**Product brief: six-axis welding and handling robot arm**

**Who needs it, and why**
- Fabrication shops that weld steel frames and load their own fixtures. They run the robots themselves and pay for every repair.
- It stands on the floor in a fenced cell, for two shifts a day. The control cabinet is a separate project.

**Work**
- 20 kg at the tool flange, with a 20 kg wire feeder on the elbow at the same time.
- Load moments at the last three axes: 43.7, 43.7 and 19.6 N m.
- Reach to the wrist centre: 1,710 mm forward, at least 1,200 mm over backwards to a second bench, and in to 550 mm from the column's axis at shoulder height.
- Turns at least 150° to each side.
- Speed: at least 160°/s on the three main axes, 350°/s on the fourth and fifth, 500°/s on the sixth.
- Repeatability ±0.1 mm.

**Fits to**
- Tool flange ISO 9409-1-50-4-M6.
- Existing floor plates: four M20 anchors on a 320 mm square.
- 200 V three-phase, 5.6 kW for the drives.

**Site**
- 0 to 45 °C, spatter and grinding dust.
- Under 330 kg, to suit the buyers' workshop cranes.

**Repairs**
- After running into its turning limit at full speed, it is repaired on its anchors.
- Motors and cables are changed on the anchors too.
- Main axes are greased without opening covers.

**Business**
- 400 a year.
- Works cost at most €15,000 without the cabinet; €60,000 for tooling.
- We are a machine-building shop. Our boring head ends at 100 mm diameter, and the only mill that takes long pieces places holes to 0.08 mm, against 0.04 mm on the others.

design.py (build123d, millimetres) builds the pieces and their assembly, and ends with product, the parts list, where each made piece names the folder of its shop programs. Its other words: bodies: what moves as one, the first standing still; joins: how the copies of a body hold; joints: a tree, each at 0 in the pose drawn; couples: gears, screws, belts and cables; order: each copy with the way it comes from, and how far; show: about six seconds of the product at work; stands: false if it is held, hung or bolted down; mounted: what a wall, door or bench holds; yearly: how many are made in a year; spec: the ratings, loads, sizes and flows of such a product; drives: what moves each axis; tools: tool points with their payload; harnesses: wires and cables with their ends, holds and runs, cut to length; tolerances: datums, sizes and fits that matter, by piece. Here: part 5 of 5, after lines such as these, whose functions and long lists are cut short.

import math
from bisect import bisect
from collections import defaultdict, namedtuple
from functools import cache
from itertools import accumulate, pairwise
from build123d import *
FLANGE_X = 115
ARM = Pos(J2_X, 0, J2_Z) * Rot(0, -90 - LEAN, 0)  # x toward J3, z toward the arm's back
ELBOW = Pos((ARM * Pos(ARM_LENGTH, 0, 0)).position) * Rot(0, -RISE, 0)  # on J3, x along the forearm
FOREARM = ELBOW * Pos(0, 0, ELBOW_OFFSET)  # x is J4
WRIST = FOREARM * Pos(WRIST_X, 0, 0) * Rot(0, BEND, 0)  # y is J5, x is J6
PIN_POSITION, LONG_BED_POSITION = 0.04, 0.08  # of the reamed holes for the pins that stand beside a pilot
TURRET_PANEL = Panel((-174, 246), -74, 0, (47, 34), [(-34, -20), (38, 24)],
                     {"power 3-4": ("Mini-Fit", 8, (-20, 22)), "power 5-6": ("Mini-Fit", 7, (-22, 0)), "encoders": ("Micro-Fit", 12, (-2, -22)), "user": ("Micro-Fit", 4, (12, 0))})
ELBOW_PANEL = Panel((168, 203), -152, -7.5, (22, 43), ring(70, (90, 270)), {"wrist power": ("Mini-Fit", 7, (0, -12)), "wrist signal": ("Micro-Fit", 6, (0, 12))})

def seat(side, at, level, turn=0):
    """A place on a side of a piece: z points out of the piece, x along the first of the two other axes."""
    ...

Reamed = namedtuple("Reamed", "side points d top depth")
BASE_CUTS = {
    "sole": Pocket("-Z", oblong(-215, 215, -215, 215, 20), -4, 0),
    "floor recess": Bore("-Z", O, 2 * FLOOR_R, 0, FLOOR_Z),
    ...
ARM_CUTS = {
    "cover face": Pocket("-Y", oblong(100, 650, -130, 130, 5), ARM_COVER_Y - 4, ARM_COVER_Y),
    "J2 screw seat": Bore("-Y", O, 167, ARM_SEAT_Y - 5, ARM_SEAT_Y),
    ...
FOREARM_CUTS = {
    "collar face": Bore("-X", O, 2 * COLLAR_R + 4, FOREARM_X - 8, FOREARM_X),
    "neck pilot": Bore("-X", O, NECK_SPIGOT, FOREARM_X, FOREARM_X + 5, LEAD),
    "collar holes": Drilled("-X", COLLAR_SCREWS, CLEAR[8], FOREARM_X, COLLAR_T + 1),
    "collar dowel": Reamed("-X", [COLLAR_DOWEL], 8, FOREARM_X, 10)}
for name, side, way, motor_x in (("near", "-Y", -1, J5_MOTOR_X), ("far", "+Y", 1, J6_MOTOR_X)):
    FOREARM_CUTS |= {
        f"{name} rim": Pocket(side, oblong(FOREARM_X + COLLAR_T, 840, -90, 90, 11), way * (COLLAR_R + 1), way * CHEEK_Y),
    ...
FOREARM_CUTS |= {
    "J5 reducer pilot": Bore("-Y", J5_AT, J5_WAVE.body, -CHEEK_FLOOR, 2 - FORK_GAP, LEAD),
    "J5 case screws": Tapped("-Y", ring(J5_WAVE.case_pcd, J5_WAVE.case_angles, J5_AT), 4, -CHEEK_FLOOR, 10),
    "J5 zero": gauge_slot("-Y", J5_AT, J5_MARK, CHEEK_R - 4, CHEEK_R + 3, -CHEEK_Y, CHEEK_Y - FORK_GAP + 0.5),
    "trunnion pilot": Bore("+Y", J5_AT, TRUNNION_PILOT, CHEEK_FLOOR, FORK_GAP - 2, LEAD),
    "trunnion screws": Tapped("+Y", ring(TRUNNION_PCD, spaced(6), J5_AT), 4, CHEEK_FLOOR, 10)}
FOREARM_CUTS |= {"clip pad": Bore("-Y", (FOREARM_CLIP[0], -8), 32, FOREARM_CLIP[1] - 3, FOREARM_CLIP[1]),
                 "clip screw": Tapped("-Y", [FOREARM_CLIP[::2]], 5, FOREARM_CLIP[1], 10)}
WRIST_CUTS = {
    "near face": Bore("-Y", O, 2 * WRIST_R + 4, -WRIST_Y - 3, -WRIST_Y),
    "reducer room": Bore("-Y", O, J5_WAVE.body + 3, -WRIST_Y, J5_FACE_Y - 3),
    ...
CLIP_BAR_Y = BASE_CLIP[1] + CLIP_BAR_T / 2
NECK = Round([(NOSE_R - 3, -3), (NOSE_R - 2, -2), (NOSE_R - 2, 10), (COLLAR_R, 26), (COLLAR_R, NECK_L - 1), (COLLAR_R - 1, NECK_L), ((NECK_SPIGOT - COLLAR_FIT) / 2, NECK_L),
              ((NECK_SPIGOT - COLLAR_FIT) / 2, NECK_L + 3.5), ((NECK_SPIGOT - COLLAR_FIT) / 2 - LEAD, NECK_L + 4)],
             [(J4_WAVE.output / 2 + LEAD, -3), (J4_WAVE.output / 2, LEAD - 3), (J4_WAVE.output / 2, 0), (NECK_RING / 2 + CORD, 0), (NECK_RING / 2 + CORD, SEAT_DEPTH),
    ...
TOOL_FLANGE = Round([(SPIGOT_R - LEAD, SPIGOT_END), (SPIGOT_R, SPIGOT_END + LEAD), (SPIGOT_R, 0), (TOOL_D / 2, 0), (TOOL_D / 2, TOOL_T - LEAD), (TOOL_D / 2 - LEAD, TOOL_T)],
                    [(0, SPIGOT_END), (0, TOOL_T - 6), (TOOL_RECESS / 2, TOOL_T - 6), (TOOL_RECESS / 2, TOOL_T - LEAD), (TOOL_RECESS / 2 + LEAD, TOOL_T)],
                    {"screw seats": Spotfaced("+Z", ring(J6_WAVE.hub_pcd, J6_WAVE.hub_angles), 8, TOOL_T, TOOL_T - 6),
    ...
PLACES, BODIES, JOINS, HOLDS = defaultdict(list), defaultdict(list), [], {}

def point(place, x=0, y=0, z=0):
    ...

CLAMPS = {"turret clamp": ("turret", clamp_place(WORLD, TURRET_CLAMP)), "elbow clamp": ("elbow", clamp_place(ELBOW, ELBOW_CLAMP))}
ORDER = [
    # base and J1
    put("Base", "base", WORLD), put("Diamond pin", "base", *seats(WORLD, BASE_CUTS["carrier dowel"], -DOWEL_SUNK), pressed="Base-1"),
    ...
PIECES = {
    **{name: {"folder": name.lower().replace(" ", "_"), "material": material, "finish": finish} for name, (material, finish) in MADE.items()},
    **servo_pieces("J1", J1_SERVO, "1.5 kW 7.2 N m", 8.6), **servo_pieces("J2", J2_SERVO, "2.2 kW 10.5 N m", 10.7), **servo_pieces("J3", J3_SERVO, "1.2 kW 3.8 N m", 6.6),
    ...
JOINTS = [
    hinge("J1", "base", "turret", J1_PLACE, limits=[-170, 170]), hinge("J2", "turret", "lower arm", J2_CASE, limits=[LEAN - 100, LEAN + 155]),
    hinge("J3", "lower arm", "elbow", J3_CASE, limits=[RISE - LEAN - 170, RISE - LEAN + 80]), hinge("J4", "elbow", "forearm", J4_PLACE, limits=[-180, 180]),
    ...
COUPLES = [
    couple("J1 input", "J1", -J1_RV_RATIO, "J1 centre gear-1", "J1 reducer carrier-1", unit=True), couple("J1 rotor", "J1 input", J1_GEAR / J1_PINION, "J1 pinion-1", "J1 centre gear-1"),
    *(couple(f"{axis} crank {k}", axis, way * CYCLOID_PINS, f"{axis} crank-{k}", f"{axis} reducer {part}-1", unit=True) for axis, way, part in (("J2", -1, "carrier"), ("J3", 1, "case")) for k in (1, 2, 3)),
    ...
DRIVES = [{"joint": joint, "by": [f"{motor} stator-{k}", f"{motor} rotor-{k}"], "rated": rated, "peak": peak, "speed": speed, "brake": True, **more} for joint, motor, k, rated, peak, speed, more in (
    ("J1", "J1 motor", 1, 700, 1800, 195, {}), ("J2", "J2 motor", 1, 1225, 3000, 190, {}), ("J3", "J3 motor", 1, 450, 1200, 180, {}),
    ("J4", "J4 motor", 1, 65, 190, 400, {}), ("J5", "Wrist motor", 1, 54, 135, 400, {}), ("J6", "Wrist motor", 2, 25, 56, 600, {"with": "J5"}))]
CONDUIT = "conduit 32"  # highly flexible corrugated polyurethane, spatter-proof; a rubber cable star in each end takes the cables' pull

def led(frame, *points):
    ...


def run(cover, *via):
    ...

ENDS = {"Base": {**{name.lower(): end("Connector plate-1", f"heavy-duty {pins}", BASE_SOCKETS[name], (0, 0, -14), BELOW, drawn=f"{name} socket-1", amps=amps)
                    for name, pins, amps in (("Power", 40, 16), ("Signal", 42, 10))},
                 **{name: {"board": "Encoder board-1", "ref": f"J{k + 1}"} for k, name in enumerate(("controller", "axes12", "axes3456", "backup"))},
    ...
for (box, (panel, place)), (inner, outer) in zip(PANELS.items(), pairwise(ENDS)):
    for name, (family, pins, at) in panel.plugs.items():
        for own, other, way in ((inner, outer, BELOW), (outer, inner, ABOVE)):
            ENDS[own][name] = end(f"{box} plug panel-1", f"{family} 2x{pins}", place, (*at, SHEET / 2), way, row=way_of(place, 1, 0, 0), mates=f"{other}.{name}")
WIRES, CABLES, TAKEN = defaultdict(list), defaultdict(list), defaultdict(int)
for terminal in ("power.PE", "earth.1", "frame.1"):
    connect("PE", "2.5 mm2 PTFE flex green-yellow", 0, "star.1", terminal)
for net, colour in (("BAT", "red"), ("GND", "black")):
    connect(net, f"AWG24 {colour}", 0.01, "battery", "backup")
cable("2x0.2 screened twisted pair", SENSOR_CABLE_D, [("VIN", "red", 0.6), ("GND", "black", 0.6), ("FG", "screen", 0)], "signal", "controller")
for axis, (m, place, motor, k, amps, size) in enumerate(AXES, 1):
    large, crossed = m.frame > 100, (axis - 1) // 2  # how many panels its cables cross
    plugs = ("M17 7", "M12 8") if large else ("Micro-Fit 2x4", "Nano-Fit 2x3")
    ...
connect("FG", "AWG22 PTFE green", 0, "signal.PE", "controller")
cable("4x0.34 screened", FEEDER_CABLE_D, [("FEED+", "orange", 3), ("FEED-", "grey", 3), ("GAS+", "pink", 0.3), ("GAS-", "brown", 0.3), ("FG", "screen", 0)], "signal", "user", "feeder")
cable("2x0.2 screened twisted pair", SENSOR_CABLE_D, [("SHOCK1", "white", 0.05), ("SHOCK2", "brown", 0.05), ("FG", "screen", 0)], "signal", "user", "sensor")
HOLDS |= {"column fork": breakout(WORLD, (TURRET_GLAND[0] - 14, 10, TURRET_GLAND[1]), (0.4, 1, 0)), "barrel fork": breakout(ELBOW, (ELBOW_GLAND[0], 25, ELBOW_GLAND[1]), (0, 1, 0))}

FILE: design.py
RUNS = {
    "Base": [
        # connector box; the signal cables pass under the clip bar
        ["power", 35, "star", 36, "jackets", 59, "base clip"], ["star", 75, "earth"], ["star", 100, "frame"],
        *([name, length, [-208, CLIP_BAR_Y, 54], "base clip"] for name, length in (("signal", 225), ("axes12", 165), ("axes3456", 135))),
        run("ties", "signal", 130, "controller"), ["battery", 135, [-240, 75, 135], "backup"],
        # round the cellar and along J1 to the hatch, and out to the J1 and J2 motors
        ["base clip", 900, [-95, -70, 35], [-15, -130, 24], [90, -100, 24], [125, -10, 24], [65, 30, 35], [0, 0, 110], [0, 0, 235], [-35, 0, 290], "turret clip"],
        run("braid", "turret clip", 445, [-150, -35, 300], [-110, -75, 298], [-30, -65, 298], [45, -42, 305], "column fork"),
        *(["column fork", inside, f"{lead} gland", outside, via, lead]
          for lead, inside, outside, via in (("m1", 104, 250, [70, 220, 330]), ("e1", 101, 260, [70, 195, 370]), ("m2", 103, 250, [90, 165, 380]), ("e2", 104, 260, [105, 195, 380]))),
        *(["turret clip", length, name] for name, length in zip(TURRET_PANEL.plugs, (140, 150, 150, 125)))],
    "Arm": [
        *([name, length, [-208, -140, 244], "turret clamp"] for name, length in zip(TURRET_PANEL.plugs, (135, 125, 145, 140))),
        # Up through the turret's well, over J2, freely under the lower arm's cover, and over J3.
        run(CONDUIT, "turret clamp", 1432, [0, -184, 275], [110, -184, 365], [155, -184, 490], *led(ARM, (180, -186, -8), (380, -186, 20), (570, -186, 46), (760, -184, -10), (835, -184, -105)), "elbow clamp"),
        run("braid", "elbow clamp", 200, *led(ELBOW, (222, -170, 142), (240, -130, 185)), "elbow clip"),
        *(["elbow clip", 140, *led(ELBOW, (160, y, 238)), name] for name, y in (("feeder", -125), ("sensor", -100))),
        run("braid", "elbow clip", 220, *led(ELBOW, (145, -80, 180), (138, -40, 122)), "barrel fork"),
        *(["barrel fork", 71, f"{lead} gland", length, *led(ELBOW, via), lead] for lead, length, via in (("m3", 190, (100, 140, 124)), ("e3", 170, (90, 158, 105)))),
        ["elbow clip", 115, "m4"], ["elbow clip", 155, "e4"], *(["elbow clip", length, name] for name, length in zip(ELBOW_PANEL.plugs, (66, 68)))],
    "Wrist": [
        *([name, length, *led(ELBOW, (192, -200, 185), (220, -160, 175), (218, -115, 155)), "wrist clip"] for name, length in zip(ELBOW_PANEL.plugs, (250, 205))),
        # along J4 from the rear cover to the wrist motors
        ["wrist clip", 550, *led(ELBOW, (125, -68, 150), (72, -25, 150), (115, 12, 150), (300, 0, 150)), "forearm clip"],
        ["forearm clip", 240, *led(FOREARM, (450, -8, 39), (565, -20, 42)), "m5"], ["forearm clip", 255, *led(FOREARM, (450, 4, 39), (555, 6, 43), (589, 30, 32)), "e5"],
        ["forearm clip", 82, *led(FOREARM, (438, 4, -34)), "m6"], ["forearm clip", 95, *led(FOREARM, (438, -26, -26)), "e6"]]}
LAID_AFTER = {"Base": "Screw M3x6-1", "Arm": f"Conduit seat-{len(CLAMPS)}", "Wrist": "Elbow gland-1"}


def pin_holes(cuts, position=PIN_POSITION):
    return {"features": [{"at": point(seat(cut.side, p, cut.top), 0, 0, -cut.depth / 2), "d": cut.d, "size": "H7", "position": position}
                         for cut in cuts.values() if isinstance(cut, Reamed) for p in cut.points]}


def holds_on(runs):
    return {name: place for name, place in HOLDS.items() if any(name in (way["via"] if isinstance(way, dict) else way) for way in runs)}


HARNESSES = [{"name": name, "after": LAID_AFTER[name], "ends": ENDS[name], "holds": holds_on(runs), "runs": runs, "wires": WIRES[name], "cables": CABLES[name]} for name, runs in RUNS.items()]

product = {
    "name": "Six-axis welding and handling arm, 20 kg, 1710 mm",
    "yearly": 400,
    "pieces": PIECES,
    "bodies": dict(BODIES),
    "joins": JOINS,
    "joints": JOINTS,
    "couples": COUPLES,
    "drives": DRIVES,
    "tools": [{"on": "Tool flange-1", "at": point(WRIST, FLANGE_X), "payload_kg": 20}],
    "tolerances": {"Base": pin_holes(BASE_CUTS), "Lower arm": pin_holes(ARM_CUTS, LONG_BED_POSITION), "Forearm neck": pin_holes(NECK.cuts), "Forearm": pin_holes(FOREARM_CUTS),
                   "Wrist body": pin_holes(WRIST_CUTS), "Tool flange": pin_holes(TOOL_FLANGE.cuts)},
    "harnesses": HARNESSES,
    "order": ORDER,
    "show": [{"move": {"J1": -35, "J2": 50, "J3": 5, "J5": -52}, "seconds": 1.5},
             {"move": {"J4": 45, "J6": -120}, "seconds": 0.6},
             {"move": {"J1": 30, "J2": 62, "J3": -8, "J4": -45, "J6": 250}, "seconds": 2.6, "steady": True},
             {"move": {"J1": 0, "J2": 0, "J3": 0, "J4": 0, "J5": 0, "J6": 0}, "seconds": 1.5}],
    "stands": False,
    "mounted": ["Base-1"],
    "spec": {"grams": 294000, "volts": 200, "watts": 5600, "mates": [["Tool flange-1", "PCD 50"]],
             "loads": [{"on": "Tool flange-1", "newtons": 196}, {"on": "Elbow housing-1", "newtons": 196},
                       *({"joint": joint, "newton_metres": moment} for joint, moment in (("J4", 43.7), ("J5", 43.7), ("J6", 19.6)))]}}
